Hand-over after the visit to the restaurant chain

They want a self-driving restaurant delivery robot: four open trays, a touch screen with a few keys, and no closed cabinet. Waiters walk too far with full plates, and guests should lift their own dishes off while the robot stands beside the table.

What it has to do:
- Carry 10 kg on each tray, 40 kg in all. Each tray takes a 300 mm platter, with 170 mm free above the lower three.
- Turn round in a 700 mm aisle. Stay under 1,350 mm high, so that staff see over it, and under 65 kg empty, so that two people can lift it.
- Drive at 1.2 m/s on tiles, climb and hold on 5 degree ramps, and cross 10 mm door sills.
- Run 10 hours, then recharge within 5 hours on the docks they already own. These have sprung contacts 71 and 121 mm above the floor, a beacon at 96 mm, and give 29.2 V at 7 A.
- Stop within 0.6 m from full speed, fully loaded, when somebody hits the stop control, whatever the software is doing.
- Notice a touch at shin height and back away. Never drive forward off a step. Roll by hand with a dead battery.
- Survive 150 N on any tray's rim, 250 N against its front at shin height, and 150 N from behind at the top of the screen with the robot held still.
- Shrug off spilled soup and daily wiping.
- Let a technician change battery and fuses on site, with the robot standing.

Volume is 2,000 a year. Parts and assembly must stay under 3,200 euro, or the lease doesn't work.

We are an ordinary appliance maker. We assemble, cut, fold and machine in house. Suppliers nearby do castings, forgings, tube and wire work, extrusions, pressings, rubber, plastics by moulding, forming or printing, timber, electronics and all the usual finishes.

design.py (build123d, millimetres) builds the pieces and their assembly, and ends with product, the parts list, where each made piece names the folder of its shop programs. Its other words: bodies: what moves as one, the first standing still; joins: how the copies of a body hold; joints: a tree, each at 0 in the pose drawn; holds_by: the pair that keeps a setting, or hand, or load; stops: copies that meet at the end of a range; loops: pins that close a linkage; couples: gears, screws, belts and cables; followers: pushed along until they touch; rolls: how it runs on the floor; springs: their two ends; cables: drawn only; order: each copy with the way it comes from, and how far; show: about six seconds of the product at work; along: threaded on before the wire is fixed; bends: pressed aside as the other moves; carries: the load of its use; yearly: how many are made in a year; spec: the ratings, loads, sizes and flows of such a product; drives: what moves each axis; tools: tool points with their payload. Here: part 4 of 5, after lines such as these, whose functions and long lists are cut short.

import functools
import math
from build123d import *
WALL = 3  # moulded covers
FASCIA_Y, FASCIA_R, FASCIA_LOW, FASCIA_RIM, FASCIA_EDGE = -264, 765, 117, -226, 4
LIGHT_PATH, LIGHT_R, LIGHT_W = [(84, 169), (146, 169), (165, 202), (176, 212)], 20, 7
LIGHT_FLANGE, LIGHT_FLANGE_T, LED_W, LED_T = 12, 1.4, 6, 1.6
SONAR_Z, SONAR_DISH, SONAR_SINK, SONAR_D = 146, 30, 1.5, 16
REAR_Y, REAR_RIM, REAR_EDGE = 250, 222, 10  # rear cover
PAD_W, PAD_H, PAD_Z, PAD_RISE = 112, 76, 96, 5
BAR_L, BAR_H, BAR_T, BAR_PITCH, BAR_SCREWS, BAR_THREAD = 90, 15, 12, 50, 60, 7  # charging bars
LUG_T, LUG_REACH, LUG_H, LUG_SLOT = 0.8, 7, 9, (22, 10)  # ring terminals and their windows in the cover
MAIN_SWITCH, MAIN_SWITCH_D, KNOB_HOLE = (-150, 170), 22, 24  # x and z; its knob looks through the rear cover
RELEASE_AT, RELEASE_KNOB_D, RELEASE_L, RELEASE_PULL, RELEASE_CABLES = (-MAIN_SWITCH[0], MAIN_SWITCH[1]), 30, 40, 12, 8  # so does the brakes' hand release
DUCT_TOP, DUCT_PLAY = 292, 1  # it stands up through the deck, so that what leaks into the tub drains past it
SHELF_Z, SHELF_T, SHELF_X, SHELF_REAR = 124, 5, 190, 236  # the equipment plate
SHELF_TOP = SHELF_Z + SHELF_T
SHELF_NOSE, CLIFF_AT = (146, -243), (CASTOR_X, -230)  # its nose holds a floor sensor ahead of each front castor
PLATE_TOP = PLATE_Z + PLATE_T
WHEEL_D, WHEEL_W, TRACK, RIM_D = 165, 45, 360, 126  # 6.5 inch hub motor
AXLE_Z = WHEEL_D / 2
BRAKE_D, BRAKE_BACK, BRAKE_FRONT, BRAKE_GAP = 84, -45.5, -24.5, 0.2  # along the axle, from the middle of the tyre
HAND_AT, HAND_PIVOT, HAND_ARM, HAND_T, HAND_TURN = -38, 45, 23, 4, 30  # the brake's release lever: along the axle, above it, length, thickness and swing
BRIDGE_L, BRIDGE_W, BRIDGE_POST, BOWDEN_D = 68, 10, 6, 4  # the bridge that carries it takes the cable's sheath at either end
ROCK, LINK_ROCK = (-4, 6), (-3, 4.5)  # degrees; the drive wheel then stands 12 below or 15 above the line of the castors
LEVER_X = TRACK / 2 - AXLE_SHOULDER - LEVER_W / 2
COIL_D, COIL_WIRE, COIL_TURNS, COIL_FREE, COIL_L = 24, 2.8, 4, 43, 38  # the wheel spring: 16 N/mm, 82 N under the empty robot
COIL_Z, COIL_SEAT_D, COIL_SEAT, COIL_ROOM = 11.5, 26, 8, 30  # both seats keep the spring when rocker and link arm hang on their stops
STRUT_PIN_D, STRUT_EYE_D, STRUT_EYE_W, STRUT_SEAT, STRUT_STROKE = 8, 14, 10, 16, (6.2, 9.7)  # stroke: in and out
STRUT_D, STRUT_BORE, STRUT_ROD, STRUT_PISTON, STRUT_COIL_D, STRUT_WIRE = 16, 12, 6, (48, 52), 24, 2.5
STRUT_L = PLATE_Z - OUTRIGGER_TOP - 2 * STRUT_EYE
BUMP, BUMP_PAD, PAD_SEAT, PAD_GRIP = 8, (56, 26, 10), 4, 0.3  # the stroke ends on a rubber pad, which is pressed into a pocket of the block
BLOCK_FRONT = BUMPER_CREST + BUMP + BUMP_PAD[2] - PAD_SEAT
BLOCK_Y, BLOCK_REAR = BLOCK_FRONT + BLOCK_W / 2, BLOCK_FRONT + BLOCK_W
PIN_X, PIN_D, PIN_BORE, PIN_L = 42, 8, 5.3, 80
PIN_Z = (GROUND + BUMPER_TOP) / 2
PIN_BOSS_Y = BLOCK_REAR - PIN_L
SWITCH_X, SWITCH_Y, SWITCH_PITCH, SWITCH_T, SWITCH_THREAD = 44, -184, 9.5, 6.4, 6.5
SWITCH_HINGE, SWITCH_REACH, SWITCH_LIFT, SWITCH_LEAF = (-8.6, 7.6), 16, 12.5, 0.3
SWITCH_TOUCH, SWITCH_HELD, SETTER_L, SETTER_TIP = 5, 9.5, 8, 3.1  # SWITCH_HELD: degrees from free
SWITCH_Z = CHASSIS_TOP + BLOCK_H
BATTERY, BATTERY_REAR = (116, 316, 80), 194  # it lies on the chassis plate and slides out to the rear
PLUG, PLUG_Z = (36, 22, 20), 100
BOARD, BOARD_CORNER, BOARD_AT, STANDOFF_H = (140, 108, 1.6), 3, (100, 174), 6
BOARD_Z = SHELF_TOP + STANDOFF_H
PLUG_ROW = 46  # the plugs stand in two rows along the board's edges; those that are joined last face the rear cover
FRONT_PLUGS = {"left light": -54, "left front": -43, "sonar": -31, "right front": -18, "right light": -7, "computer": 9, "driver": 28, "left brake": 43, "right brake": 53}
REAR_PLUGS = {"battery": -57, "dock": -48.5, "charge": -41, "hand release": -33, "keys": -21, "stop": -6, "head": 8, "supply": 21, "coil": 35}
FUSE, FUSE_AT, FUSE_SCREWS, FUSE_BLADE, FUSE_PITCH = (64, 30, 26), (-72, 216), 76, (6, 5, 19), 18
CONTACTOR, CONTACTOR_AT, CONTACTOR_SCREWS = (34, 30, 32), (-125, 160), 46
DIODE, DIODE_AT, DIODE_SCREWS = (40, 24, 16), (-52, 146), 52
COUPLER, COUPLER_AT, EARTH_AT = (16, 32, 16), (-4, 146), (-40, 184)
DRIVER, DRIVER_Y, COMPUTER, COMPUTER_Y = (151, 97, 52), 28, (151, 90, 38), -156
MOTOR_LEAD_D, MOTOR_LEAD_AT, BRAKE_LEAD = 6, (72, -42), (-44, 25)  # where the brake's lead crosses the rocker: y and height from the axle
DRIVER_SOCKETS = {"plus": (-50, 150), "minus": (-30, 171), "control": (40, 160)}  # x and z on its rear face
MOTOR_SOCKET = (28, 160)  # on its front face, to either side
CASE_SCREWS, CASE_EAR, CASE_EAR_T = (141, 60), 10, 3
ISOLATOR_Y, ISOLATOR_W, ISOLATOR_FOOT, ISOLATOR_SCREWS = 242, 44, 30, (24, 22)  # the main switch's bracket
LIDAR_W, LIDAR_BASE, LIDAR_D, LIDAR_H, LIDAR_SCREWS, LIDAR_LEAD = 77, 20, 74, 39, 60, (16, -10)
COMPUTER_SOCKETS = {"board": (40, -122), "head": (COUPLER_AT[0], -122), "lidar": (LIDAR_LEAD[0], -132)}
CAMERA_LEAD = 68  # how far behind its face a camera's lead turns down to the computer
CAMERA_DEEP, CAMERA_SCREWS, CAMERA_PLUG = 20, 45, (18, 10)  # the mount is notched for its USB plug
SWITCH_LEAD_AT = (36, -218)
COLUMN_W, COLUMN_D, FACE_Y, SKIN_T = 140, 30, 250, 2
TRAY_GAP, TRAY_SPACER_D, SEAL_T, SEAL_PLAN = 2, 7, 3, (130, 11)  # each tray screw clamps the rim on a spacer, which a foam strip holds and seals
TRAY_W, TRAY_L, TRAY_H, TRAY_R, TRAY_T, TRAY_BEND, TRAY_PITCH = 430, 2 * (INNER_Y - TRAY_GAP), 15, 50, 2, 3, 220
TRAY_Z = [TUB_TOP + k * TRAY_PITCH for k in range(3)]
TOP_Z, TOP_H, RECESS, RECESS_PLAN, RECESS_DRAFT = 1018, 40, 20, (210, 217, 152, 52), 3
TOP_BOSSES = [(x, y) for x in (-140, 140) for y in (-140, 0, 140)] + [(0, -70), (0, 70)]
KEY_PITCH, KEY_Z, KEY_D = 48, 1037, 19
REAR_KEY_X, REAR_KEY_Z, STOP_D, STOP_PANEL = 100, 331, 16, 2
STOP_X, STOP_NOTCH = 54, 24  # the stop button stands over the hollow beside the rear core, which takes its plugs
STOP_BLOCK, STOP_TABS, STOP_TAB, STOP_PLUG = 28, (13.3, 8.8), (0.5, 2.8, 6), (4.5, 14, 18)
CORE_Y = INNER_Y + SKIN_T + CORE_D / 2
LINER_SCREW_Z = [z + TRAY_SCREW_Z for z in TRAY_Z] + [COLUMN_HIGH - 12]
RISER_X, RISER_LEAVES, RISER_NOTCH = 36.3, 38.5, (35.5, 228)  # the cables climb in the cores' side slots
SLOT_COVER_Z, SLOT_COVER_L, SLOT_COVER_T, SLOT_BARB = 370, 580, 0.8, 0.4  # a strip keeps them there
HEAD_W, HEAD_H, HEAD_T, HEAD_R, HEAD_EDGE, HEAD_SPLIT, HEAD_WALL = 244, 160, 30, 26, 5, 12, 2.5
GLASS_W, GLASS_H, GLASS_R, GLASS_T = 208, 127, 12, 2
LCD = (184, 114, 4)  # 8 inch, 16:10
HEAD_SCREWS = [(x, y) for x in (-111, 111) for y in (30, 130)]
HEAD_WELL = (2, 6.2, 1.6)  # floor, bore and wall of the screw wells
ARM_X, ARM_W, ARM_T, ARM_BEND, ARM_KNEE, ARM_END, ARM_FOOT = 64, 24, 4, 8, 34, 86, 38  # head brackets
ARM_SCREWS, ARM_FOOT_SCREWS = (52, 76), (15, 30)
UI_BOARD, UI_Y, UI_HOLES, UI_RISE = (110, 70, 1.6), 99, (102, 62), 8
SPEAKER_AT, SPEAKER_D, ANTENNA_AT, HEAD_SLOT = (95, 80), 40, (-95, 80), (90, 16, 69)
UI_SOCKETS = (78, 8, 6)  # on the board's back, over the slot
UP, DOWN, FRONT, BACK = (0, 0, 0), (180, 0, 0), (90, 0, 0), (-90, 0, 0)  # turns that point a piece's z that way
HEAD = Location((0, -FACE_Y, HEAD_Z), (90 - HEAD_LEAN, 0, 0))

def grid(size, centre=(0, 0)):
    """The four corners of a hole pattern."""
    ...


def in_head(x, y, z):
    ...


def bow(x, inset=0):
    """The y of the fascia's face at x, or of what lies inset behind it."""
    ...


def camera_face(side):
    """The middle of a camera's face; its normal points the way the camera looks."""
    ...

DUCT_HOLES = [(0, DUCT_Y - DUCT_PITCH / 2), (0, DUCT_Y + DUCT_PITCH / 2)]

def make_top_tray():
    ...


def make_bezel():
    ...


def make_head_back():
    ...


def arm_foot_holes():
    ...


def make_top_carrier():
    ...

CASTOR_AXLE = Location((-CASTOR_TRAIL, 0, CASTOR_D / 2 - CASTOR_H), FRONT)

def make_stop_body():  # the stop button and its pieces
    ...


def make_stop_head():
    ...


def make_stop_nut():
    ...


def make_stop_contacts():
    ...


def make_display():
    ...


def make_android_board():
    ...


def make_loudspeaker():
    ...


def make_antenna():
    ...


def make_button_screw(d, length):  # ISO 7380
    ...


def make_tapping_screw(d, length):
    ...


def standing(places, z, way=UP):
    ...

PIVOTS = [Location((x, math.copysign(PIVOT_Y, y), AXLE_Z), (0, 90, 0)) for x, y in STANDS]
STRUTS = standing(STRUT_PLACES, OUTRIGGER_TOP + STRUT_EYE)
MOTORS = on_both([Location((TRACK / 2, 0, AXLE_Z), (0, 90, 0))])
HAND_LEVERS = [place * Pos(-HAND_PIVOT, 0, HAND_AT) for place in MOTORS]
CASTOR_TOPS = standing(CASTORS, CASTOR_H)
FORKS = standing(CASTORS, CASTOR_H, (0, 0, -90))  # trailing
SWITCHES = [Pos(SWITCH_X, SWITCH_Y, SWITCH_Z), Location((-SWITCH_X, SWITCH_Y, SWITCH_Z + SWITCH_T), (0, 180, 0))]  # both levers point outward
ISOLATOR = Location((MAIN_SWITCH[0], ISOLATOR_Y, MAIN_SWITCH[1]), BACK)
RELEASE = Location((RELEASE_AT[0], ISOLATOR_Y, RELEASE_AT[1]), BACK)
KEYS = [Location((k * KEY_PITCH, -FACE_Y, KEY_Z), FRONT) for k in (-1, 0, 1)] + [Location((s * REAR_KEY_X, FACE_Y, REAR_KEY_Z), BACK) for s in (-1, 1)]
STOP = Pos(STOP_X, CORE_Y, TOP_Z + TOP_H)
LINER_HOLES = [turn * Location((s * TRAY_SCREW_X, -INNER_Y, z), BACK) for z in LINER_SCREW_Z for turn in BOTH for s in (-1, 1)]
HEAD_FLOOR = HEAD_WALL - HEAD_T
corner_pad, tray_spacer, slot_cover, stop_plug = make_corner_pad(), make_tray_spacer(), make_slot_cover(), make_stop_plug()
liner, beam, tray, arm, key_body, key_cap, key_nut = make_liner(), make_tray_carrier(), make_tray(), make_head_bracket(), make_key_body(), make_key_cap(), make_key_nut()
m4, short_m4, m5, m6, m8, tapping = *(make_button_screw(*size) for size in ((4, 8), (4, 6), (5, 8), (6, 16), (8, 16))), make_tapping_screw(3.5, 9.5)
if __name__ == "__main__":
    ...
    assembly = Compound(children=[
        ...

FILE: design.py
        *[p * tray_spacer for p in LINER_HOLES[:12]],  # Tray spacer
        *[p * Pos(0, 0, TRAY_GAP + TRAY_T) * make_button_screw(4, 10) for p in LINER_HOLES[:12]],  # Tray screw
        *[p * m4 for p in LINER_HOLES[12:]],  # Liner screw
        *[p * key_body for p in KEYS],  # Key body
        *[p * key_nut for p in KEYS],  # Key nut
        *[p * key_cap for p in KEYS[0:3:2]],  # Red key
        KEYS[1] * key_cap,  # Black key-1
        *[p * key_cap for p in KEYS[3:]],  # Steel key
        Pos(0, 0, TOP_Z) * make_top_carrier(),  # Top carrier-1
        Location() * make_top_tray(),  # Top tray-1
        *[p * make_tapping_screw(4.2, 16) for p in standing(TOP_BOSSES, TOP_Z, DOWN)],  # Top screw
        STOP * make_stop_body(),  # Stop body-1
        STOP * make_stop_head(),  # Stop head-1
        STOP * Pos(0, 0, STOP_PANEL - WALL) * make_stop_nut(),  # Stop nut-1
        STOP * make_stop_contacts(),  # Stop contacts-1
        *[STOP * Pos(s * STOP_TABS[0] / 2, 0, -STOP_BLOCK) * stop_plug for s in (-1, 1)],  # Stop plug
        *[Pos(s * ARM_X, 0, 0) * arm for s in (-1, 1)],  # Head bracket
        *[p * make_button_screw(4, 10) for p in standing(arm_foot_holes(), TOP_Z, DOWN)],  # Head foot screw
        *[HEAD * Location((s * ARM_X, y, -HEAD_T - ARM_T), DOWN) * make_tapping_screw(4.2, 16) for s in (-1, 1) for y in ARM_SCREWS],  # Head bracket screw
        HEAD * make_head_back(),  # Head back-1
        HEAD * make_bezel(),  # Bezel-1
        *[HEAD * p * make_tapping_screw(2.9, 9.5) for p in standing(HEAD_SCREWS, -HEAD_SPLIT - HEAD_WELL[0], DOWN)],  # Head screw
        HEAD * Pos(0, HEAD_H / 2, 0) * make_display(),  # Display-1
        HEAD * Pos(0, UI_Y, HEAD_FLOOR + UI_RISE) * make_android_board(),  # Android board-1
        *[HEAD * p * make_tapping_screw(2.9, 9.5) for p in standing(grid(UI_HOLES, (0, UI_Y)), HEAD_FLOOR + UI_RISE + UI_BOARD[2])],  # Android screw
        HEAD * Pos(*SPEAKER_AT, HEAD_FLOOR) * make_loudspeaker(),  # Loudspeaker-1
        HEAD * Pos(*ANTENNA_AT, HEAD_FLOOR) * make_antenna(),  # Antenna-1
    ])


# ================================================================ product
SILVER, BLACK, GREY, FRAME = "#d6d7d9 paint", "#2f3032 plastic", "#8f9197 plastic", "#3a3c40 paint"


def made(material, finish, *names):
    return {name: {"folder": name.lower().replace(" ", "_"), "material": material, "finish": finish} for name in names}


def standard(size, *names, **more):
    return {name: {"bought": size, **more} for name in names}


def unit(name, pieces):
    """The pieces of one bought unit: material, finish, grams and threads of each."""
    return {piece: {"bought": name, "material": material, "finish": finish, "grams": grams, **({"threads": threads} if threads else {})} for piece, (material, finish, grams, *threads) in pieces.items()}


def thread(male, d, pitch, start, end, x=0, y=0):
    return {"male": male, "d": d, "pitch": pitch, "from": [x, y, start], "to": [x, y, end]}


def copies(name, *numbers):
    """copies("Tray", 3) is the first three; with several numbers, those."""
    return [f"{name}-{n}" for n in (range(1, numbers[0] + 1) if len(numbers) == 1 else numbers)]


def run(name, first, count):
    return [f"{name}-{n}" for n in range(first, first + count)]


def put(names, way=None, travel=30):
    names = [names] if isinstance(names, str) else names
    return {"put": names, **({"from": list(way), "travel": travel} if way else {})}


def group(name, *steps):
    return {"group": name, "steps": list(steps)}


def facing(place, sign=1):
    """The direction of a place's z."""
    return [round(v * sign, 6) for v in Plane(place).z_dir]


ABOVE, BELOW, AHEAD, BEHIND, RIGHT, LEFT = (0, 0, 1), (0, 0, -1), (0, -1, 0), (0, 1, 0), (1, 0, 0), (-1, 0, 0)
SIDES, ENDS = ("right", "left"), ("front", "rear")
CORNERS = [f"{end} {side}" for end in ENDS for side in SIDES]
LEVERS = ["Wheel carrier-1", "Wheel carrier-2", "Link arm-1", "Link arm-2"]
LEVER_BODIES = [f"{side} {lever}" for lever in ("carrier", "link") for side in SIDES]
KEY_NAMES = {"call key": "Red key-1", "pause key": "Black key-1", "confirm key": "Red key-2", "power key": "Steel key-1", "release key": "Steel key-2"}


def motor_pieces(k):
    """The pieces of a hub motor that stand still, and those that turn."""
    return ([f"Motor stator-{k + 1}", f"Motor encoder-{k + 1}", f"Motor brake-{k + 1}", *run("Motor winding", 2 * k + 1, 2)],
            [*run("Motor bearing", 2 * k + 1, 2), *(f"{name}-{k + 1}" for name in ("Motor rotor", "Motor magnets", "Motor code ring", "Motor cover", "Motor brake disc", "Tyre"))])


def lever_pieces(k):
    """What swings about the pivot of a corner, besides the drive."""
    return [LEVERS[k], *run("Guide bush", 2 * k + 1, 2), f"Castor arm-{k + 1}", *run("Arm screw", 4 * k + 1, 4), f"Castor plate-{k + 1}", *run("Castor screw", 4 * k + 1, 4)]


def lever_steps(k):
    outward, inward = ((RIGHT, LEFT), (LEFT, RIGHT))[k % 2]
    drive = [put(sum(motor_pieces(k), [f"Brake lever-{k + 1}"]), outward, 50), put(f"Axle clamp-{k + 1}", BELOW), put(run("Clamp screw", 4 * k + 1, 4), BELOW)]
    strut = [put(f"Strut lug-{k + 1}", ABOVE), put(run("Lug screw", 2 * k + 1, 2), ABOVE),
             put([f"Strut {part}-{k + 1}" for part in ("rod", "body", "spring")], ABOVE), put(f"Strut screw-{k + 1}", outward)]
    return group(f"{CORNERS[k]} lever", put(LEVERS[k]), put(f"Guide bush-{2 * k + 1}", RIGHT), put(f"Guide bush-{2 * k + 2}", LEFT), put(f"Wheel buffer-{k + 1}", ABOVE), *(drive if k < 2 else []),
                 put(f"Pivot stand-{k + 1}", BELOW, 70), put(f"Pivot pin-{k + 1}", inward, 75), put(f"Pivot screw-{k + 1}", (AHEAD, BEHIND)[k // 2]),
                 put(f"Castor arm-{k + 1}", ABOVE), put(run("Arm screw", 4 * k + 1, 4), ABOVE),
                 put([f"Castor plate-{k + 1}", f"Castor fork-{k + 1}", f"Castor wheel-{k + 1}"], BELOW, 80), put(run("Castor screw", 4 * k + 1, 4), BELOW, 20), *(strut if k < 2 else []))


def on_strut(k, height):
    return list((STRUTS[k] * Pos(0, 0, height)).position)


def door_bracket_steps(n):
    return group(f"door bracket {n}", put(f"Door bracket-{n}"), put(f"Clinch nut-{len(LINER_HOLES) + n}", AHEAD, 5))


def cover_steps(first, count, way):
    return [put(run("Cover bracket", first, count), way), put(run("Boss screw", first, count), way)]


def skin_steps(k, keys):
    inward = (BEHIND, AHEAD)[k]
    nuts = [f"Clinch nut-{4 * row + 2 * k + n}" for row in range(len(LINER_SCREW_Z)) for n in (1, 2)]
    return group(f"{ENDS[k]} skin", put(f"{ENDS[k].title()} skin-1"), {"put": nuts, "path": [[0, -4 * inward[1], 0], [0, 0, 720]]},
                 *[put([f"Key body-{n + 1}", list(KEY_NAMES.values())[n]], (AHEAD, BEHIND)[k], 45) for n in keys], put([f"Key nut-{n + 1}" for n in keys], inward, 45))


def between_uprights(screws, inward, rise):
    """Screws that come in from the side, past the tray's rim."""
    return {"put": screws, "path": [[0, 20 * inward[1], 0], [0, 0, rise], [320, 0, 0]]}


def lead(d, finish, *corners, start="frame", bend=3.2):
    """A cable from corner to corner, bent at a radius of so many diameters; its first two bends may ride on another body."""
    points = [Vector(*corner) for corner in corners]
    ways = [(b - a).normalized() for a, b in zip(points, points[1:])]
    through = [(points[0], ways[0])]
    for point, a, b in zip(points[1:], ways, ways[1:]):
        reach = bend * d * math.tan(math.radians(a.get_angle(b)) / 2)
        through += [(point - a * reach, a), (point + b * reach, b)]
    through.append((points[-1], ways[-1]))
    return {"d": d, "finish": finish, "through": [[start if k < 5 else "frame", [round(v, 2) for v in point], [round(v, 4) for v in way]] for k, (point, way) in enumerate(through)]}


def bowden(s, side, *corners):
    """From a brake's lever, through the rear post of its bridge, to the slider of the hand release."""
    x, z, end = s * (TRACK / 2 + HAND_AT), AXLE_Z + HAND_PIVOT + HAND_ARM, RELEASE_AT[0] + s * RELEASE_CABLES / 2
    (first, *between, last), back = corners, ISOLATOR_Y - RELEASE_L
    cable = lead(BOWDEN_D, "black plastic", (x, BRIDGE_L / 2 - BRIDGE_POST, z), (x, first, z), *between, *at_level(RELEASE_AT[1], (end, last), (end, back)), start=f"{side} carrier", bend=8)
    sheath = [[body if k < 2 else "frame", *rest] for k, (body, *rest) in enumerate(cable["through"])]
    return {**cable, "through": [[f"{side} brake lever", [x, BRIDGE_W / 2, z], list(BEHIND)], *sheath, ["hand release", [end, back + 4, RELEASE_AT[1]], list(BEHIND)]]}


def plug(name, height, aside=0):
    """A plug of the control board, and the point above it where its cable turns."""
    x, y = (FRONT_PLUGS[name], -PLUG_ROW) if name in FRONT_PLUGS else (REAR_PLUGS[name], PLUG_ROW)
    return [(BOARD_AT[0] + x + aside, BOARD_AT[1] + y, z) for z in (BOARD_Z + BOARD[2], height)]


def along_y(name, height, y, aside=0):
    """Up from a plug, and then forward to y."""
    start, turn = plug(name, height, aside)
    return start, turn, (turn[0], y, height)


def down_to(place, height, level):
    """The point where a cable turns down, and the socket under it."""
    return (*place, height), (*place, level)


def at_level(z, *places):
    return [(x, y, z) for x, y in places]


def into_driver(name, y):
    x, z = DRIVER_SOCKETS[name]
    return at_level(z, (x, y), (x, DRIVER_Y + DRIVER[1] / 2))


def from_brake(s, height):
    """Across the rocker and up through the grommet, beside the motor's cable."""
    (y, rise), x = BRAKE_LEAD, s * (MOTOR_LEAD_AT[0] + 4.5)
    middle, rim = s * (TRACK + BRAKE_BACK + BRAKE_FRONT) / 2, -math.sqrt(BRAKE_D**2 / 4 - rise**2)
    return [*at_level(AXLE_Z + rise, (middle, rim), (middle, y), (x, y)), (x, y, height)]


def to_switch(s, height):
    x, y = SWITCH_LEAD_AT
    return [*down_to((s * x, y), height, SWITCH_Z + SWITCH_T / 2), (s * x, SWITCH_Y - 9, SWITCH_Z + SWITCH_T / 2)]


def to_floor_sensor(s, height):
    """Outside the strut."""
    return [*at_level(height, (s * 140, -140), (s * 140, -205)), *down_to((s * CLIFF_AT[0], CLIFF_AT[1]), height, SHELF_Z + 24)]


def to_light(s):
    x, z = s * 90, LIGHT_PATH[0][1]
    return at_level(z, (x, -150), (x, bow(x, WALL + LIGHT_FLANGE_T + LED_T)))


def into_head(x):
    """With slack in the neck, through the slot in the head's back to the Android board's sockets."""
    return [(x, -170, 1068), in_head(x, HEAD_SLOT[2], -52), in_head(x, HEAD_SLOT[2], HEAD_FLOOR + UI_RISE - UI_SOCKETS[2])]


def up_core(s, x, y, start, level=DUCT_TOP - 2):
    """From start along the deck, lower than the duct's rim so that drips fall short of it, and up a core's side slot, behind its cover."""
    return [*at_level(level, (s * 58, start), (s * 58, y)), *[(s * x, y, z) for z in (level + 30, SLOT_COVER_Z + SLOT_COVER_L + 8)]]


def up_front(s):
    return [*up_core(s, RISER_X, -CORE_Y, 60), *[(s * RISER_LEAVES, -CORE_Y, z) for z in (1000, 1034)], (s * 28, -205, 1054), *into_head(s * 32)]


def to_stop(s):
    """Each contact of the stop button has its own sheathed lead; they climb side by side."""
    y, x, level = CORE_Y + s * 1.55, STOP_X + s * STOP_TABS[0] / 2, 304 + 2 * s
    return [*plug("stop", 189 + 2 * s, 2.5 * s), (4, DUCT_HOLES[0][1] - 2 * s, 189 + 2 * s), *at_level(level, (4, DUCT_HOLES[0][1] - 2 * s), (30, 135)),
            *up_core(1, RISER_X - 0.7, y, 135, DUCT_TOP - 2 + 1.6 * s), (x, y, 982), (x, y, TOP_Z + TOP_H - STOP_BLOCK - STOP_PLUG[2])]


RED_WIRE, BLACK_WIRE, GREY_WIRE, BLUE_WIRE = "red plastic", "black rubber", "grey plastic", "blue plastic"
COMPUTER_TOP, UI_TOP = SHELF_TOP + COMPUTER[2], HEAD_FLOOR + UI_RISE + UI_BOARD[2]
FUSE_FRONT, FUSE_TOP, FUSE_LEAD_Z = FUSE_AT[1] - FUSE[1] / 2, SHELF_TOP + FUSE[2], 143
ISOLATOR_BACK, KEY_BACK, LUG_END = ISOLATOR_Y - 38, FACE_Y - 37, REAR_Y + PAD_RISE - LUG_H
DIODE_TOP, PLUG_TOP, PLUG_Y, MOTOR_LEAD_X = SHELF_TOP + DIODE[2], PLUG_Z + PLUG[2] / 2, BATTERY_REAR + 13, MOTOR_LEAD_AT[0] - 2
NET_X, NET_Z = COUPLER_AT[0], SHELF_TOP + COUPLER[2] / 2

product = {
    "name": "Four-tray restaurant delivery robot",
    "yearly": 2000,
    "pieces": {
        **made("ABS", SILVER, "Side panel", "Tub", "Top tray"),
        **made("ABS", BLACK, "Fascia", "Bumper", "Rear cover", "Lid"),
        **made("PC-ABS", GREY, "Bezel", "Head back"),
        **made("PC", "#a8e4ff plastic", "Light guide right", "Light guide left"),
        **made("acrylic", "#55565a plastic", "Camera window"),
        **made("aluminium 5052-H32", SILVER, "Front skin", "Rear skin", "Liner", "Top carrier"),
        **made("aluminium 5052-H32", "anodised aluminium", "Tray"),
        **made("aluminium 6061-T6", "aluminium", "Top plate", "Equipment plate", "Deck", "Spacer", "Wheel carrier", "Link arm", "Pivot stand", "Strut lug"),
        **made("spring steel", "zinc steel", "Wheel spring"),
        **made("acetal (POM)", "black plastic", "Bumper block"),
        **made("aluminium 6063-T6", "anodised aluminium", "Core"),
        **made("mild steel S235", FRAME, "Chassis plate"),
        **made("mild steel S235", "zinc steel", "Gusset", "Corner stop right", "Corner stop left"),
        **made("structural steel S355", "zinc steel", "Axle clamp", "Castor arm", "Head bracket"),
        **made("steel DC01", "zinc steel", "Cover bracket", "Door bracket", "Switch bracket", "Camera mount", "Battery guide", "Bumper yoke", "Tray carrier"),
        **made("stainless steel 303", "stainless steel", "Gap post"),
        **made("stainless steel 304", "stainless steel", "Bumper spring"),
        **made("rubber NBR", "black rubber", "Bumper pad", "Corner pad"),
        **made("foam", "black foam", "Battery pad"),
        **made("foam", "light grey foam", "Tray seal"),  # closed-cell
        **made("brass C360", "nickel", "Charging bar"),
        **made("FR4", "green", "Control board"),
        **unit("brushless hub motor 6.5 inch, 24 V, 280 W, 10 N m, with 5 N m spring-applied brake and its release lever, Hall sensors, encoder and grooved tyre of wet-grip rubber", {
            "Motor stator": ("steel", "steel", 1130), "Motor winding": ("copper", "copper", 85), "Motor bearing": ("steel", "steel", 39),
            "Motor encoder": ("epoxy board", "green", 7), "Motor code ring": ("ferrite", "dark grey plastic", 7), "Motor magnets": ("neodymium", "nickel", 165),
            "Motor rotor": ("aluminium", "black paint", 870), "Motor cover": ("aluminium", "black paint", 110), "Tyre": ("rubber", "black rubber", 450),
            "Motor brake": ("steel", "zinc steel", 720), "Motor brake disc": ("aluminium", "black paint", 35), "Brake lever": ("steel", "zinc steel", 10)}),
        **unit("oil-filled coil-over shock absorber, 93 between eyes, stroke 16, 2 N s/mm in and 8 out, spring 5.4 N/mm and 61.5 free", {
            "Strut body": ("aluminium", "black paint", 22), "Strut rod": ("steel", "chrome", 35), "Strut spring": ("spring steel", "red paint", 25)}),
        **unit("cellular polyurethane buffer 20 x 14 with M5 stud, 30 N/mm", {"Castor buffer": ("foam", "#d8c890 plastic", 5, thread(True, 5, 0.8, 0, SHELF_T))}),
        **unit("shoulder screw ISO 7379 8 x 10, M6", {"Strut screw": ("steel", "blackened steel", 12, thread(True, 6, 1, 0, -11))}),
        **unit("locking pull knob for two Bowden cables, 22 mm panel mount, stroke 12, with detent and NC contact", {
            "Release body": ("pa6", "black plastic", 18, thread(True, MAIN_SWITCH_D, 1, 0, -RELEASE_L)), "Release knob": ("pa6", "yellow plastic", 9),
            "Release nut": ("pa6", "black plastic", 2, thread(False, MAIN_SWITCH_D, 1, 0, 4))}),
        **unit("swivel castor, top plate 77 x 67, 75 x 25 polyurethane, 75 kg", {
            "Castor plate": ("zinc steel", "zinc steel", 153), "Castor fork": ("zinc steel", "zinc steel", 194), "Castor wheel": ("rubber", "black rubber", 87)}),
        **unit("LiFePO4 battery pack 25.6 V 25 Ah with 50 A fuse, protection board, thermistor, CAN charge gauge and keyed plug", {
            "Battery": ("plastic", "blue plastic", 6200), "Battery plug": ("pa6", "black plastic", 25)}),
        **unit("two-channel brushless motor driver 15 to 60 V, 2 x 20 A, CAN, quick-stop input and diode-isolated precharge input", {"Motor driver": ("aluminium", "black paint", 650)}),
        **unit("fanless navigation computer 12 V 15 W with inertial unit", {"Computer": ("aluminium", "aluminium", 520)}),
        **unit("blade fuse block 58 V with negative bus and fuses of 40, 10 and 5 A", {"Fuse holder": ("pa6", "black plastic", 70)}),
        **unit("DC contactor 50 A, coil 24 V 1.8 W", {"Contactor": ("pbt", "grey plastic", 60)}),
        **unit("ideal-diode module 60 V 15 A with charging signal", {"Charge diode": ("pbt", "black plastic", 30)}),
        **unit("right-angle ring terminal M4 for 2.5 mm2", {"Ring terminal": ("copper", "tin", 1)}),
        **unit("right-angle ring terminal M4 for 6 mm2", {"Earth terminal": ("copper", "tin", 1.3)}),
        **unit("adhesive RJ45 coupler", {"Ethernet coupler": ("plastic", "grey plastic", 8)}),

        **unit("battery isolator switch 48 V 50 A, 22 mm panel mount", {
            "Main switch": ("pa6", "black plastic", 55, thread(True, 22, 1, -WALL, 9)), "Main switch knob": ("pa6", "red plastic", 4), "Main switch nut": ("pa6", "black plastic", 2, thread(False, 22, 1, 0, 4))}),
        **unit("360 degree lidar 5 V 2.5 W, 30 m", {"Lidar": ("plastic", "#0c0c0e plastic", 190, *[thread(False, 3, 0.5, 0, 7, x, y) for x, y in grid((LIDAR_SCREWS,) * 2)])}),
        **unit("USB depth camera 5 V 2 W, 87 x 58 degrees, 0.2 to 3 m", {"Depth camera": ("aluminium", "black paint", 45, *[thread(False, 3, 0.5, 0, 6, s * CAMERA_SCREWS / 2) for s in (-1, 1)])}),
        **unit("ultrasonic range sensor 5 V, M16 barrel", {"Range sensor": ("pbt", "#0c0c0e plastic", 10, thread(True, SONAR_D, 1, 0, -24)), "Sensor nut": ("pa6", "black plastic", 1, thread(False, SONAR_D, 1, 0, 3))}),
        **unit("infrared docking sensor 3.3 V, M16 barrel", {"Dock receiver": ("pbt", "#0c0c0e plastic", 8, thread(True, SONAR_D, 1, 0, -24)), "Receiver nut": ("pa6", "black plastic", 1, thread(False, SONAR_D, 1, 0, 3))}),
        **unit("time-of-flight floor sensor 3.3 V, 30 to 400 mm, M16 barrel", {
            "Floor sensor": ("pbt", "#0c0c0e plastic", 8, thread(True, SONAR_D, 1, 0, -24)), "Floor sensor nut": ("pa6", "black plastic", 1, thread(False, SONAR_D, 1, 0, 3))}),
        **unit("flexible LED strip 12 V 1 W, blue, right", {"Light strip right": ("polyimide", "white plastic", 2)}),
        **unit("flexible LED strip 12 V 1 W, blue, left", {"Light strip left": ("polyimide", "white plastic", 2)}),
        **unit("subminiature microswitch with lever, 20 x 10, 5 A, solder", {
            "Bumper switch": ("pbt", "black plastic", 1.3), "Switch lever": ("stainless steel 301", "stainless steel", 0.15), "Switch terminals": ("brass", "silver-plated", 0.28)}),
        **unit("panel push button 19 mm, momentary, flush, 5 A", {
            "Key body": ("stainless steel 304", "stainless steel", 21.6, thread(True, KEY_D, 1, 0, -16)), "Key nut": ("nickel brass", "nickel", 4.2, thread(False, KEY_D, 1, -SKIN_T, -SKIN_T - 3)),
            "Red key": ("aluminium", "#c0182a paint", 1.5), "Black key": ("aluminium", "#26282a paint", 1.5), "Steel key": ("stainless steel 304", "stainless steel", 3.6)}),
        **unit("emergency stop button 16 mm, 30 mm head, twist release, 2 NC, with two insulated plugs", {
            "Stop body": ("pa6", "yellow plastic", 5, thread(True, STOP_D, 1, -9.5, -0.5)), "Stop head": ("pa6", "red plastic", 6),
            "Stop nut": ("pa6", "grey plastic", 1.5, thread(False, STOP_D, 1, -5.9, -STOP_PANEL)), "Stop contacts": ("pa6", "grey plastic", 5), "Stop plug": ("pa6", "white plastic", 1.5)}),
        **unit("8 inch touch display 1280 x 800 with cover glass, 3 W", {"Display": ("glass", "#0e1020 paint", 260)}),
        **unit("Android computer module 12 V 6 W with Wi-Fi and amplifier", {"Android board": ("epoxy board", "green", 70)}),
        **unit("loudspeaker 40 mm, 4 ohm, 3 W", {"Loudspeaker": ("zinc steel", "black paint", 14)}),
        **unit("adhesive Wi-Fi antenna 2.4 and 5 GHz", {"Antenna": ("epoxy board", "black plastic", 1)}),
        **unit("flanged plain bush 12 x 14 x 15, flange 20, plastic", {"Guide bush": ("filled pa6 with solid lubricant", "dark grey plastic", 1.1)}),
        **unit("round spacer M4 x 2, bore 4.3, outside 7, stainless", {"Tray spacer": ("stainless steel 304", "stainless steel", 0.4)}),
        **unit("snap-in cover strip for profile slot 6, 580 long", {"Slot cover": ("pp", "black plastic", 6)}),
        **unit("slotted spring pin ISO 8752 4 x 16, heavy duty, 11.24 kN", {"Stand pin": ("spring steel", "oiled spring steel", 0.93)}),
        **unit("round spacer M5 x 80, bore 5.3, outside 8, stainless", {"Bumper pin": ("stainless steel 304", "stainless steel", 18)}),
        **unit("T-slot nut for 20 mm profile, slot 6, M5, with spring ball, steel", {"Slot nut": ("steel", "zinc steel", 3.6, thread(False, 5, 0.8, 0, -3.7))}),
        **unit("male-female hexagon standoff M3 x 6 + 6, 5.5 across flats, brass", {"Standoff": ("brass", "brass", 1.4, thread(True, 3, 0.5, -0.75, -6), thread(False, 3, 0.5, STANDOFF_H, STANDOFF_H - 4.5))}),
        **unit("push-in rubber grommet 25 x 20 for 5 mm plate", {"Plate grommet": ("rubber", "black rubber", 2.9)}),
        # Machine screws that have no lock nut carry a nylon locking patch, as the robot shakes on tiles.
        **standard("ISO7380 M3x5", "Board screw"),
        **standard("ISO7380 M3x6", "Camera screw"),
        **standard("ISO7380 M3x8", "Ear screw"),
        **standard("ISO7380 M3x10", "Lidar screw"),
        **standard("ISO7380 M4x6", "Bracket screw", "Earth screw", "Terminal screw"),
        **standard("ISO7380 M4x8", "Guide screw", "Battery screw", "Case screw", "Bar screw", "Tub screw"),
        **standard("ISO7380 M4x10", "Head foot screw"),
        **standard("ISO7380 M4x8", "Door screw", finish="blackened steel"),
        **standard("ISO7380 M4x8", "Liner screw", finish="stainless steel"),
        **standard("ISO7380 M4x10", "Tray screw", finish="stainless steel"),
        **standard("ISO7380 M4x10", "Lid screw", finish="blackened steel"),
        **standard("ISO7380 M5x8", "Gusset screw", "Foot screw", "Corner screw"),
        **standard("ISO7380 M5x10", "Carrier screw"),
        **standard("ISO7380 M5x16", "Core screw"),
        **standard("ISO7380 M5x25", "Lug screw"),
        **standard("ISO7380 M6x16", "Frame screw", "Arm screw"),
        **standard("ISO7380 M6x20", "Block screw"),
        **standard("ISO7380 M8x10", "Castor screw"),
        **standard("ISO7380 M8x16", "Spacer screw"),
        **standard("ISO4762 M2x12", "Switch screw"),
        **standard("ISO4762 M5x90", "Yoke screw"),
        **standard("ISO4762 M6x20", "Clamp screw"),
        **standard("ISO4026 M4x8", "Switch setter"),
        **standard("ISO4026 M6x8", "Pivot screw"),
        **standard("ISO2338 12x70", "Pivot pin", finish="stainless steel"),  # h8
        **standard("FOOT 14x7", "Wheel buffer"),
        **standard("ISO7040 M8", "Post nut"),
        **standard("CLINCH M4", "Clinch nut"),
        **standard("INSERT M5x8", "Insert"),
        **standard("TAPPING 2.9x9.5", "Head screw", "Android screw"),
        **standard("TAPPING 3.5x9.5", "Boss screw"),
        **standard("TAPPING 3.5x22", "Mount screw"),
        **standard("TAPPING 4.2x16", "Top screw", "Head bracket screw"),
    },
    "bodies": {
        "frame": ["Chassis plate-1"],
        **{f"{side} carrier": [*lever_pieces(k), *(f"{name}-{k + 1}" for name in ("Wheel buffer", "Axle clamp", "Strut lug", "Strut screw")), *run("Lug screw", 2 * k + 1, 2),
                               *run("Clamp screw", 4 * k + 1, 4), *motor_pieces(k)[0]] for k, side in enumerate(SIDES)},
        **{f"{side} link": [*lever_pieces(k + 2), f"Wheel buffer-{k + 3}"] for k, side in enumerate(SIDES)},
        **{f"{side} {name.lower()}": [f"{name}-{k + 1}"] for name in ("Strut body", "Strut rod", "Brake lever") for k, side in enumerate(SIDES)},
        **{f"{side} wheel": motor_pieces(k)[1] for k, side in enumerate(SIDES)},
        **{f"{corner} fork": [f"Castor fork-{k + 1}"] for k, corner in enumerate(CORNERS)},
        **{f"{corner} castor": [f"Castor wheel-{k + 1}"] for k, corner in enumerate(CORNERS)},
        "bumper": ["Bumper-1", "Bumper yoke-1", *(copy for name in ("Bumper pin", "Insert", "Yoke screw", "Switch setter") for copy in copies(name, 2))],
        **{f"{side} lever": [f"Switch lever-{k + 1}"] for k, side in enumerate(SIDES)},
        **{name: [cap] for name, cap in KEY_NAMES.items()},
        "stop button": ["Stop head-1"],
        "main switch": ["Main switch knob-1"],
        "hand release": ["Release knob-1"],
    },
    "joins": [
        *[[f"Guide bush-{k + 1}", LEVERS[k // 2], "press"] for k in range(8)],
        *[[f"Stand pin-{k + 1}", f"Pivot stand-{k // 2 + 1}", "press"] for k in range(8)],
        *[[insert, "Bumper-1", "press"] for insert in copies("Insert", 2)],  # pressed in hot
        *[[f"Clinch nut-{k + 1}", f"{ENDS[k // 2 % 2].title()} skin-1", "press"] for k in range(16)],  # the sheet flows into their collars
        *[[f"Clinch nut-{len(LINER_HOLES) + n}", f"Door bracket-{n}", "press"] for n in range(1, 7)],
        *[[grommet, "Top plate-1", "snap"] for grommet in copies("Plate grommet", 3)],
        *[[grommet, "Equipment plate-1", "snap"] for grommet in run("Plate grommet", 4, 4)],
        *[[f"Slot cover-{k + 1}", f"Core-{k // 2 + 1}", "snap"] for k in range(3)],
        ["Ethernet coupler-1", "Equipment plate-1", "glue"],
        *[[f"Corner pad-{k + 1}", f"Corner stop {side}-1", "glue"] for k, side in enumerate(SIDES)],
        *[[f"Wheel buffer-{k + 1}", LEVERS[k], "glue"] for k in range(4)],
        *[[pane, "Fascia-1", "glue"] for pane in ("Light guide right-1", "Light guide left-1", *copies("Camera window", 2))],
        *[[f"Light strip {side}-1", f"Light guide {side}-1", "glue"] for side in SIDES],
        ["Battery pad-1", "Battery guide-3", "glue"],
        ["Bumper pad-1", "Bumper block-1", "press"],
        *[[f"Tray seal-{k + 1}", f"Liner-{k // 3 + 1}", "glue"] for k in range(6)],
        ["Display-1", "Bezel-1", "glue"],
        ["Loudspeaker-1", "Head back-1", "glue"],
        ["Antenna-1", "Head back-1", "glue"],
    ],
    "joints": [
        # Empty, on a level floor, the levers stand at 0; the floor sets them on sills, in dips and at the foot of a ramp.
        *[{"name": f"{side} suspension", "type": "hinge", "on": "frame", "moves": f"{side} carrier", "at": list(PIVOTS[k].position), "axis": [1, 0, 0], "range": list(ROCK), "holds_by": "load"} for k, side in enumerate(SIDES)],
        *[{"name": f"{side} link", "type": "hinge", "on": "frame", "moves": f"{side} link", "at": list(PIVOTS[k + 2].position), "axis": [1, 0, 0], "range": list(LINK_ROCK), "holds_by": "load"} for k, side in enumerate(SIDES)],
        *[{"name": f"{side} strut eye", "type": "hinge", "on": "frame", "moves": f"{side} strut body", "at": on_strut(k, STRUT_L), "axis": [1, 0, 0]} for k, side in enumerate(SIDES)],
        *[{"name": f"{side} strut", "type": "slide", "on": f"{side} strut body", "moves": f"{side} strut rod", "at": on_strut(k, STRUT_PISTON[0]), "axis": [0, 0, 1]} for k, side in enumerate(SIDES)],
        *[{"name": f"{side} brake lever", "type": "hinge", "on": f"{side} carrier", "moves": f"{side} brake lever", "at": list(HAND_LEVERS[k].position), "axis": [-1, 0, 0], "range": [0, HAND_TURN]} for k, side in enumerate(SIDES)],
        {"name": "hand release", "type": "slide", "on": "frame", "moves": "hand release", "at": list(RELEASE.position), "axis": [0, 1, 0], "range": [0, RELEASE_PULL], "holds_by": ["Release body-1", "Release knob-1"]},
        *[{"name": f"{side} wheel", "type": "hinge", "on": f"{side} carrier", "moves": f"{side} wheel", "at": list(MOTORS[k].position), "axis": [1, 0, 0]} for k, side in enumerate(SIDES)],
        *[{"name": f"{corner} swivel", "type": "hinge", "on": LEVER_BODIES[k], "moves": f"{corner} fork", "at": list(CASTOR_TOPS[k].position), "axis": [0, 0, 1]} for k, corner in enumerate(CORNERS)],
        *[{"name": f"{corner} castor", "type": "hinge", "on": f"{corner} fork", "moves": f"{corner} castor", "at": list((FORKS[k] * CASTOR_AXLE).position), "axis": [1, 0, 0]} for k, corner in enumerate(CORNERS)],
        # Struck off its middle, the bumper turns about its yoke's far end by 2 degrees, onto a corner pad, instead of sliding
        {"name": "bumper", "type": "slide", "on": "frame", "moves": "bumper", "at": [0, BLOCK_Y, PIN_Z], "axis": [0, 1, 0], "range": [0, BUMP]},
        *[{"name": f"{side} lever", "type": "hinge", "on": "frame", "moves": f"{side} lever", "at": list((SWITCHES[k] * Pos(*SWITCH_HINGE, SWITCH_T / 2)).position), "axis": facing(SWITCHES[k], -1), "range": [-SWITCH_HELD, 1]} for k, side in enumerate(SIDES)],
        *[{"name": name, "type": "slide", "on": "frame", "moves": name, "at": list(place.position), "axis": facing(place, -1), "range": [0, 2.5]} for name, place in zip(KEY_NAMES, KEYS)],
        {"name": "stop button", "type": "slide", "on": "frame", "moves": "stop button", "at": list(STOP.position), "axis": [0, 0, -1], "range": [0, 4]},
        {"name": "main switch", "type": "hinge", "on": "frame", "moves": "main switch", "at": list(ISOLATOR.position), "axis": [0, 1, 0], "range": [0, 90], "holds_by": ["Main switch-1", "Main switch knob-1"]},
    ],
    "loops": [{"between": [f"{side} strut rod", f"{side} carrier"], "at": on_strut(k, 0), "axis": [1, 0, 0]} for k, side in enumerate(SIDES)],
    "couples": [{"follows": f"{side} brake lever", "drive": "hand release", "ratio": HAND_TURN / RELEASE_PULL, "cable": True} for k, side in enumerate(SIDES)],
    "bends": [[f"Castor buffer-{n}", f"Castor arm-{n}"] for n in range(1, 5)],
    "stops": [
        *[{"joint": f"{side} suspension", "at": ROCK[0], "between": [f"Strut rod-{k + 1}", f"Strut body-{k + 1}"]} for k, side in enumerate(SIDES)],
        *[{"joint": f"{side} suspension", "at": ROCK[1], "between": [f"Link arm-{k + 1}", f"Wheel buffer-{k + 1}"]} for k, side in enumerate(SIDES)],
        *[{"joint": f"{side} link", "at": LINK_ROCK[0], "between": [f"Wheel buffer-{k + 3}", "Equipment plate-1"]} for k, side in enumerate(SIDES)],
        *[{"joint": f"{side} link", "at": LINK_ROCK[1], "between": [f"Link arm-{k + 1}", f"Wheel buffer-{k + 1}"]} for k, side in enumerate(SIDES)],
        {"joint": "bumper", "at": 0, "between": ["Bumper yoke-1", "Bumper block-1"]},
        {"joint": "bumper", "at": BUMP, "between": ["Bumper-1", "Bumper pad-1"]},
    ],
    "followers": [{"joint": f"{side} lever", "between": [f"Switch lever-{k + 1}", f"Switch setter-{k + 1}"], "toward": -1} for k, side in enumerate(SIDES)],
    "springs": [
        *[{"copy": f"Bumper spring-{k + 1}", "from": ["bumper", [s * PIN_X, PIN_BOSS_Y, PIN_Z]], "to": ["frame", [s * PIN_X, BLOCK_FRONT, PIN_Z]]} for k, s in enumerate((1, -1))],
        *[{"copy": f"Wheel spring-{k + 1}", "from": [f"{side} carrier", [s * LEVER_X, 0, AXLE_Z + COIL_Z]], "to": [f"{side} link", [s * LEVER_X, 0, AXLE_Z + COIL_Z + COIL_L]]}
          for k, (s, side) in enumerate(zip((1, -1), SIDES))],
        *[{"copy": f"Strut spring-{k + 1}", "from": [f"{side} strut rod", on_strut(k, STRUT_SEAT)], "to": [f"{side} strut body", on_strut(k, STRUT_L - STRUT_SEAT)]} for k, side in enumerate(SIDES)],
    ],
    # Direct drive: 10 N m at 11.7 A, 17 N m at the driver's 20 A, 250 rpm. Without current each brake holds 5 N m; laden on 5 degrees it needs 3.4.
    # The controller keeps to 1.2 m/s, speeds up at 0.5 m/s2 and brakes at 1.25; on ramps it keeps to 0.4 m/s, 0.25 and 0.6. Staff can set 0.6 m/s for wet floors.
    "drives": [{"joint": f"{side} wheel", "by": [f"Motor stator-{k + 1}", f"Motor rotor-{k + 1}"], "rated": 10, "peak": 17, "speed": 1500, "brake": True} for k, side in enumerate(SIDES)],
    "rolls": {"along": [0, -1, 0], "wheels": [[f"{side} wheel", f"Tyre-{k + 1}"] for k, side in enumerate(SIDES)] + [[f"{corner} castor", f"Castor wheel-{k + 1}"] for k, corner in enumerate(CORNERS)]},
    "tools": [*[{"on": f"Tray-{k + 1}", "at": [0, 0, z + TRAY_T], "payload_kg": 10} for k, z in enumerate(TRAY_Z)], {"on": "Top tray-1", "at": [0, 0, TOP_Z + TOP_H - RECESS], "payload_kg": 10}],
    "carries": [{"on": [tray], "newtons": 100} for tray in (*copies("Tray", 3), "Top tray-1")],
    # Rails
    #   25.6 V, 50 A: the pack, behind its own fuse - main switch - fuse block, in 6 mm2 wire. The block's negative bus has a 6 mm2 strap to the frame.
    #   25.6 V, 40 A: 40 A fuse - contactor - motor driver, in 6 mm2 wire. The board precharges the driver through 22 ohm before the contactor closes.
    #   29.2 V, 7 A:  lower charging bar - diode - 10 A fuse, in 2.5 mm2 wire; upper bar to the negative bus. Off the dock the bars are dead.
    #   25.6 V, 3 A:  5 A fuse - control board, in 0.75 mm2 wire. The power key starts the board, whose controller then holds itself on; off, all rails are dead.
    #   12 V, 3 A:    control board to the computer; a second converter feeds the Android board, the light strips and the 5 V rail.
    #   5 V, 0.3 A:   range sensor, and through 3.3 V the board's controller, CAN transceiver, floor sensors and dock receiver; the computer's USB feeds lidar and cameras.
    # Loads and inputs
    #   Hub motors: one driver channel each; phases, Hall sensors, encoder and temperature share one cable that leaves the axle in a loop.
    #   Brakes: 24 V, 0.4 A each to lift, then held at half voltage by the board. They close at every halt; both leads are switched, so the coils empty against the supply.
    #     One press of the release key lifts them for pushing, until the next. Without power, or with the stop pressed, the hand release does; its contact disarms the drive.
    #   Stop button: two channels of opposite polarity, each in its own lead. Either one, whatever the software does, drops the brakes and the driver's run input at once,
    #     and the contactor 1.3 s later. Meanwhile the driver adds up to 1.2 N m a wheel to the brakes, for 1.5 m/s2: laden, 0.52 m from 1.2 m/s, and less than 0.25 m down the ramp.
    #     The controller reads both channels and won't arm if they differ; a short between them blows their fuse. If the supply fails, the brakes close alone.
    #   Floor sensors: over floor that the cameras haven't seen, as after a start or a turn, the robot keeps to 0.3 m/s and stops in 51 of the 85 mm that they look ahead.
    #   Bumper switches, floor sensors, range sensor, dock receiver, the diode's charging signal and both rear keys: inputs of the control board.
    #   CAN joins board, driver, computer and the pack's charge gauge.
    #   Front keys, display, loudspeaker and antenna: Android board, which the computer reaches by Ethernet. There are no fans.
    # Every lead from the upper body, the pack and the rear cover ends in a plug just behind that cover, which goes on last. No two unlike leads share a kind of plug.
    "cables": [
        lead(4.6, RED_WIRE, (0, PLUG_Y, PLUG_TOP), *at_level(184, (0, PLUG_Y), (-30, 178), (-100, 178)), *at_level(MAIN_SWITCH[1] + 8, (MAIN_SWITCH[0], 178), (MAIN_SWITCH[0], ISOLATOR_BACK))),
        lead(4.6, RED_WIRE, *at_level(MAIN_SWITCH[1] - 8, (MAIN_SWITCH[0], ISOLATOR_BACK), (MAIN_SWITCH[0], 182)), *at_level(FUSE_LEAD_Z, (-98, 182), (-98, FUSE_FRONT))),
        lead(4.6, RED_WIRE, *at_level(FUSE_LEAD_Z, (-84, FUSE_FRONT), (-84, CONTACTOR_AT[1]), (CONTACTOR_AT[0] + CONTACTOR[0] / 2, CONTACTOR_AT[1]))),
        lead(4.6, RED_WIRE, *at_level(DRIVER_SOCKETS["plus"][1], (-124, CONTACTOR_AT[1] - CONTACTOR[1] / 2), (-124, 100)), *into_driver("plus", 100)),
        lead(4.6, BLACK_WIRE, *into_driver("minus", 112)[::-1], (-70, 170, 171), *down_to((-70, PLUG_Y), 171, FUSE_TOP)),
        lead(4.6, BLACK_WIRE, *down_to((-10, PLUG_Y), 171, PLUG_TOP)[::-1], *down_to((-46, PLUG_Y), 171, FUSE_TOP)),
        lead(4.6, "green plastic", *down_to((-58, PLUG_Y), 171, FUSE_TOP)[::-1], *down_to((EARTH_AT[0] + LUG_REACH, EARTH_AT[1]), 171, SHELF_TOP + LUG_H)),
        lead(3, GREY_WIRE, *down_to((10, PLUG_Y), 160, PLUG_TOP)[::-1], *plug("battery", 160)[::-1]),
        lead(3.2, RED_WIRE, *at_level(PAD_Z - BAR_PITCH / 2, (LUG_REACH, LUG_END), (LUG_REACH, 235), (-56, 235), (-56, PLUG_Y), (-22, PLUG_Y)),
             *at_level(158, (-22, PLUG_Y), (-22, 166)), *down_to((-40, DIODE_AT[1]), 158, DIODE_TOP)),
        lead(3.2, RED_WIRE, *down_to((-64, DIODE_AT[1]), 160, DIODE_TOP)[::-1], (-64, 170, 160), *at_level(FUSE_LEAD_Z, (-64, 188), (-64, FUSE_FRONT))),
        lead(3.2, BLACK_WIRE, *at_level(PAD_Z + BAR_PITCH / 2, (LUG_REACH, LUG_END), (LUG_REACH, 234)), (-60, 240, 110), *at_level(86, (-60, 224), (-22, 224)), (-22, 224, 168), *down_to((-46, 224), 168, FUSE_TOP)),
        lead(3, GREY_WIRE, *at_level(PAD_Z, (0, REAR_Y + PAD_RISE - 24), (0, 221), (22, 221)), (22, 221, 168), (22, 170, 168), *along_y("dock", 168, 170)[::-1]),
        lead(2.2, GREY_WIRE, *along_y("charge", 163, DIODE_AT[1]), *down_to(DIODE_AT, 163, DIODE_TOP)),
        lead(2.2, RED_WIRE, *along_y("supply", 176, 172, -2), (-52, 172, 176), *at_level(FUSE_LEAD_Z, (-52, 172), (-52, FUSE_FRONT))),
        lead(2.2, BLACK_WIRE, *along_y("supply", 180, 182, 2), (-82, 182, 180), *down_to((-82, PLUG_Y), 180, FUSE_TOP)),
        lead(2.5, GREY_WIRE, *along_y("coil", 176, 154), *down_to((CONTACTOR_AT[0], 154), 176, SHELF_TOP + CONTACTOR[2])),
        lead(3.5, GREY_WIRE, *plug("driver", DRIVER_SOCKETS["control"][1]), (118, 100, DRIVER_SOCKETS["control"][1]), *into_driver("control", 100)),
        *[lead(MOTOR_LEAD_D, BLACK_WIRE, *at_level(AXLE_Z, (s * (LEVER_X - 18), 0), (s * MOTOR_LEAD_X, 0), (s * MOTOR_LEAD_X, MOTOR_LEAD_AT[1])),
               *at_level(MOTOR_SOCKET[1], (s * MOTOR_LEAD_X, MOTOR_LEAD_AT[1]), (s * MOTOR_SOCKET[0], MOTOR_LEAD_AT[1]), (s * MOTOR_SOCKET[0], DRIVER_Y - DRIVER[1] / 2)), start=f"{side} carrier")
          for s, side in zip((1, -1), SIDES)],
        lead(2.5, BLACK_WIRE, *from_brake(1, 176), (110, 60, 176), *along_y("right brake", 176, 90)[::-1], start="right carrier"),
        lead(2.5, BLACK_WIRE, *from_brake(-1, 184), *at_level(184, (-76, 112), (120, 112)), *plug("left brake", 184)[::-1], start="left carrier"),
        lead(4, GREY_WIRE, *along_y("computer", 198, COMPUTER_SOCKETS["board"][1]), *down_to(COMPUTER_SOCKETS["board"], 198, COMPUTER_TOP)),
        lead(3.5, BLACK_WIRE, *down_to(LIDAR_LEAD, 199, PLATE_TOP + CASE_EAR_T)[::-1], *down_to(COMPUTER_SOCKETS["lidar"], 199, COMPUTER_TOP)),
        *[lead(3.5, BLACK_WIRE, start, turn, (*turn[:2], COMPUTER_TOP)) for start, turn in ([tuple((camera_face(s) * Pos(0, 0, -z)).position) for z in (CAMERA_DEEP, CAMERA_LEAD)] for s in (1, -1))],
        lead(3, GREY_WIRE, *along_y("sonar", 194, -80), *at_level(194, (6, -110), (6, -170)), (0, -212, 180), *at_level(SONAR_Z, (0, -212), (0, FASCIA_Y + SONAR_SINK + 24))),
        lead(2.2, GREY_WIRE, *along_y("right light", 191, -100), *to_light(1)),
        lead(2.2, GREY_WIRE, *along_y("left light", 188, -60), (-90, -100, 188), *to_light(-1)),
        lead(2.2, GREY_WIRE, *along_y("right front", 188, -140, -2.5), (SWITCH_LEAD_AT[0], -150, 188), *to_switch(1, 188)),
        lead(2.2, GREY_WIRE, *along_y("left front", 191, -70, -2), (-SWITCH_LEAD_AT[0], -105, 191), *to_switch(-1, 191)),
        lead(2.2, GREY_WIRE, *along_y("right front", 184, -120, 2.5), *to_floor_sensor(1, 184)),
        lead(2.2, GREY_WIRE, *along_y("left front", 184, -90, 2), (-60, -100, 184), *to_floor_sensor(-1, 176)),
        bowden(1, "right", 50, (182, 112, 170), 170),  # its bow is the slack for the rocker's travel
        bowden(-1, "left", 88, (10, 88, 141), (30, 135, 154), 168),
        lead(2.2, GREY_WIRE, *along_y("hand release", 184, 188), *at_level(RELEASE_AT[1] + 7, (RELEASE_AT[0], 188), (RELEASE_AT[0], ISOLATOR_Y - RELEASE_L))),
        lead(4.5, BLUE_WIRE, *down_to(COMPUTER_SOCKETS["head"], 201, COMPUTER_TOP)[::-1], (NET_X, 100, 201), *at_level(NET_Z, (NET_X, 100), (NET_X, COUPLER_AT[1] - COUPLER[1] / 2))),
        lead(4.5, BLUE_WIRE, *at_level(NET_Z, (NET_X, COUPLER_AT[1] + COUPLER[1] / 2), (NET_X, 190)), *at_level(318, (NET_X, 190), (-20, 110)), *up_front(-1)),
        lead(4, GREY_WIRE, *plug("head", 196), (-3.5, DUCT_HOLES[0][1], 196), *at_level(306, (-3.5, DUCT_HOLES[0][1]), (14, 120)), *up_front(1)),
        *[lead(3, "yellow plastic", *to_stop(s)) for s in (-1, 1)],
        *[lead(2.5, GREY_WIRE, *plug("keys", 200, 3 * s), (3, y, 200), *at_level(REAR_KEY_Z, (3, y), (s * REAR_KEY_X, y), (s * REAR_KEY_X, KEY_BACK))) for s, y in ((-1, 195), (1, 188))],
        *[lead(2.5, GREY_WIRE, *at_level(KEY_Z, (k * KEY_PITCH, -KEY_BACK), (k * KEY_PITCH, -198)), *into_head(k * 16)) for k in (-1, 0, 1)],
        lead(1, "orange plastic", in_head(-38, UI_Y, UI_TOP), in_head(-38, UI_Y, -GLASS_T - LCD[2])),
        lead(1.6, RED_WIRE, in_head(50, 90, UI_TOP), in_head(50, 90, -11), in_head(*SPEAKER_AT, -11), in_head(*SPEAKER_AT, HEAD_FLOOR + 7)),
        lead(1.2, BLACK_WIRE, in_head(-50, 90, UI_TOP), in_head(-50, 90, -12), in_head(ANTENNA_AT[0], 90, -12), in_head(ANTENNA_AT[0], 90, HEAD_FLOOR + 1)),
    ],
    "order": [
        put("Chassis plate-1"),
        *[step for k in (0, 1) for step in (lever_steps(k), put(f"@{CORNERS[k]} lever", ABOVE, 90))],
        put(copies("Wheel spring", 2), ABOVE),
        *[step for k in (2, 3) for step in (lever_steps(k), put(f"@{CORNERS[k]} lever", ABOVE, 90))],
        put(copies("Stand pin", 8), BELOW), put(copies("Frame screw", 8), BELOW),
        put(copies("Battery guide", 3), ABOVE, 100), put(copies("Guide screw", 6), ABOVE), put("Battery pad-1", BEHIND),
        *[door_bracket_steps(n) for n in range(1, 7)],
        put("@door bracket 1", BEHIND), put("@door bracket 2", BEHIND), put(run("Bracket screw", 7, 2), BELOW),
        group("bumper block", put("Bumper block-1"), put("Bumper pad-1", AHEAD),
              *[put([f"Bumper switch-{n}", f"Switch lever-{n}", f"Switch terminals-{n}"], ABOVE) for n in (1, 2)], put(copies("Switch screw", 4), ABOVE)),
        group("bumper", put("Bumper-1"), put(copies("Insert", 2), BEHIND), put(copies("Bumper spring", 2), BEHIND), put("@bumper block", BEHIND), put(copies("Bumper pin", 2), BEHIND, 85),
              put("Bumper yoke-1", BEHIND), put(copies("Yoke screw", 2), BEHIND, 95), put(copies("Switch setter", 2), BEHIND)),
        put("@bumper", ABOVE, 90), put(copies("Block screw", 4), BELOW),
        group("electrics", put("Equipment plate-1"), put(run("Plate grommet", 4, 4), ABOVE), put(copies("Castor buffer", 4), BELOW),
              put(copies("Floor sensor", 2), BELOW), put(copies("Floor sensor nut", 2), ABOVE),
              put("@door bracket 5", BELOW), put("@door bracket 6", BELOW), put(run("Bracket screw", 9, 2), BELOW), put(copies("Spacer", 8), ABOVE), put(copies("Spacer screw", 8), BELOW),
              put([f"Corner stop {side}-1" for side in SIDES], BELOW), put(copies("Corner screw", 4), ABOVE), put(copies("Corner pad", 2), AHEAD),
              put(copies("Standoff", 6), ABOVE), put("Control board-1", ABOVE), put(copies("Board screw", 6), ABOVE),
              put(["Fuse holder-1", "Contactor-1", "Charge diode-1", "Ethernet coupler-1", "Earth terminal-1"], ABOVE), put(copies("Ear screw", 6) + ["Earth screw-1"], ABOVE),
              put(["Motor driver-1", "Computer-1", "Switch bracket-1"], ABOVE), put(copies("Case screw", 10), ABOVE),
              {"put": ["Main switch-1", "Main switch knob-1"], "path": [[0, -22, 0], [0, 0, 60]]}, put("Main switch nut-1", BEHIND)),
        put("@electrics", ABOVE, 150), put(run("Frame screw", 9, 8), ABOVE),
        group("top plate", put("Top plate-1"), put(copies("Plate grommet", 3), ABOVE), put("Lidar-1", ABOVE), put(copies("Lidar screw", 4), BELOW),
              put(copies("Gap post", 4), ABOVE), put(copies("Post nut", 4), BELOW), put(run("Strut lug", 3, 2), BELOW), put(run("Lug screw", 5, 4), BELOW),
              put("Switch bracket-2", BELOW), put(run("Case screw", 11, 2), BELOW), put(["Release body-1", "Release knob-1"], BEHIND, 50), put("Release nut-1", AHEAD, 45)),
        put("@top plate", ABOVE, 80), put(run("Spacer screw", 9, 8), ABOVE), put("Strut screw-3", RIGHT), put("Strut screw-4", LEFT),
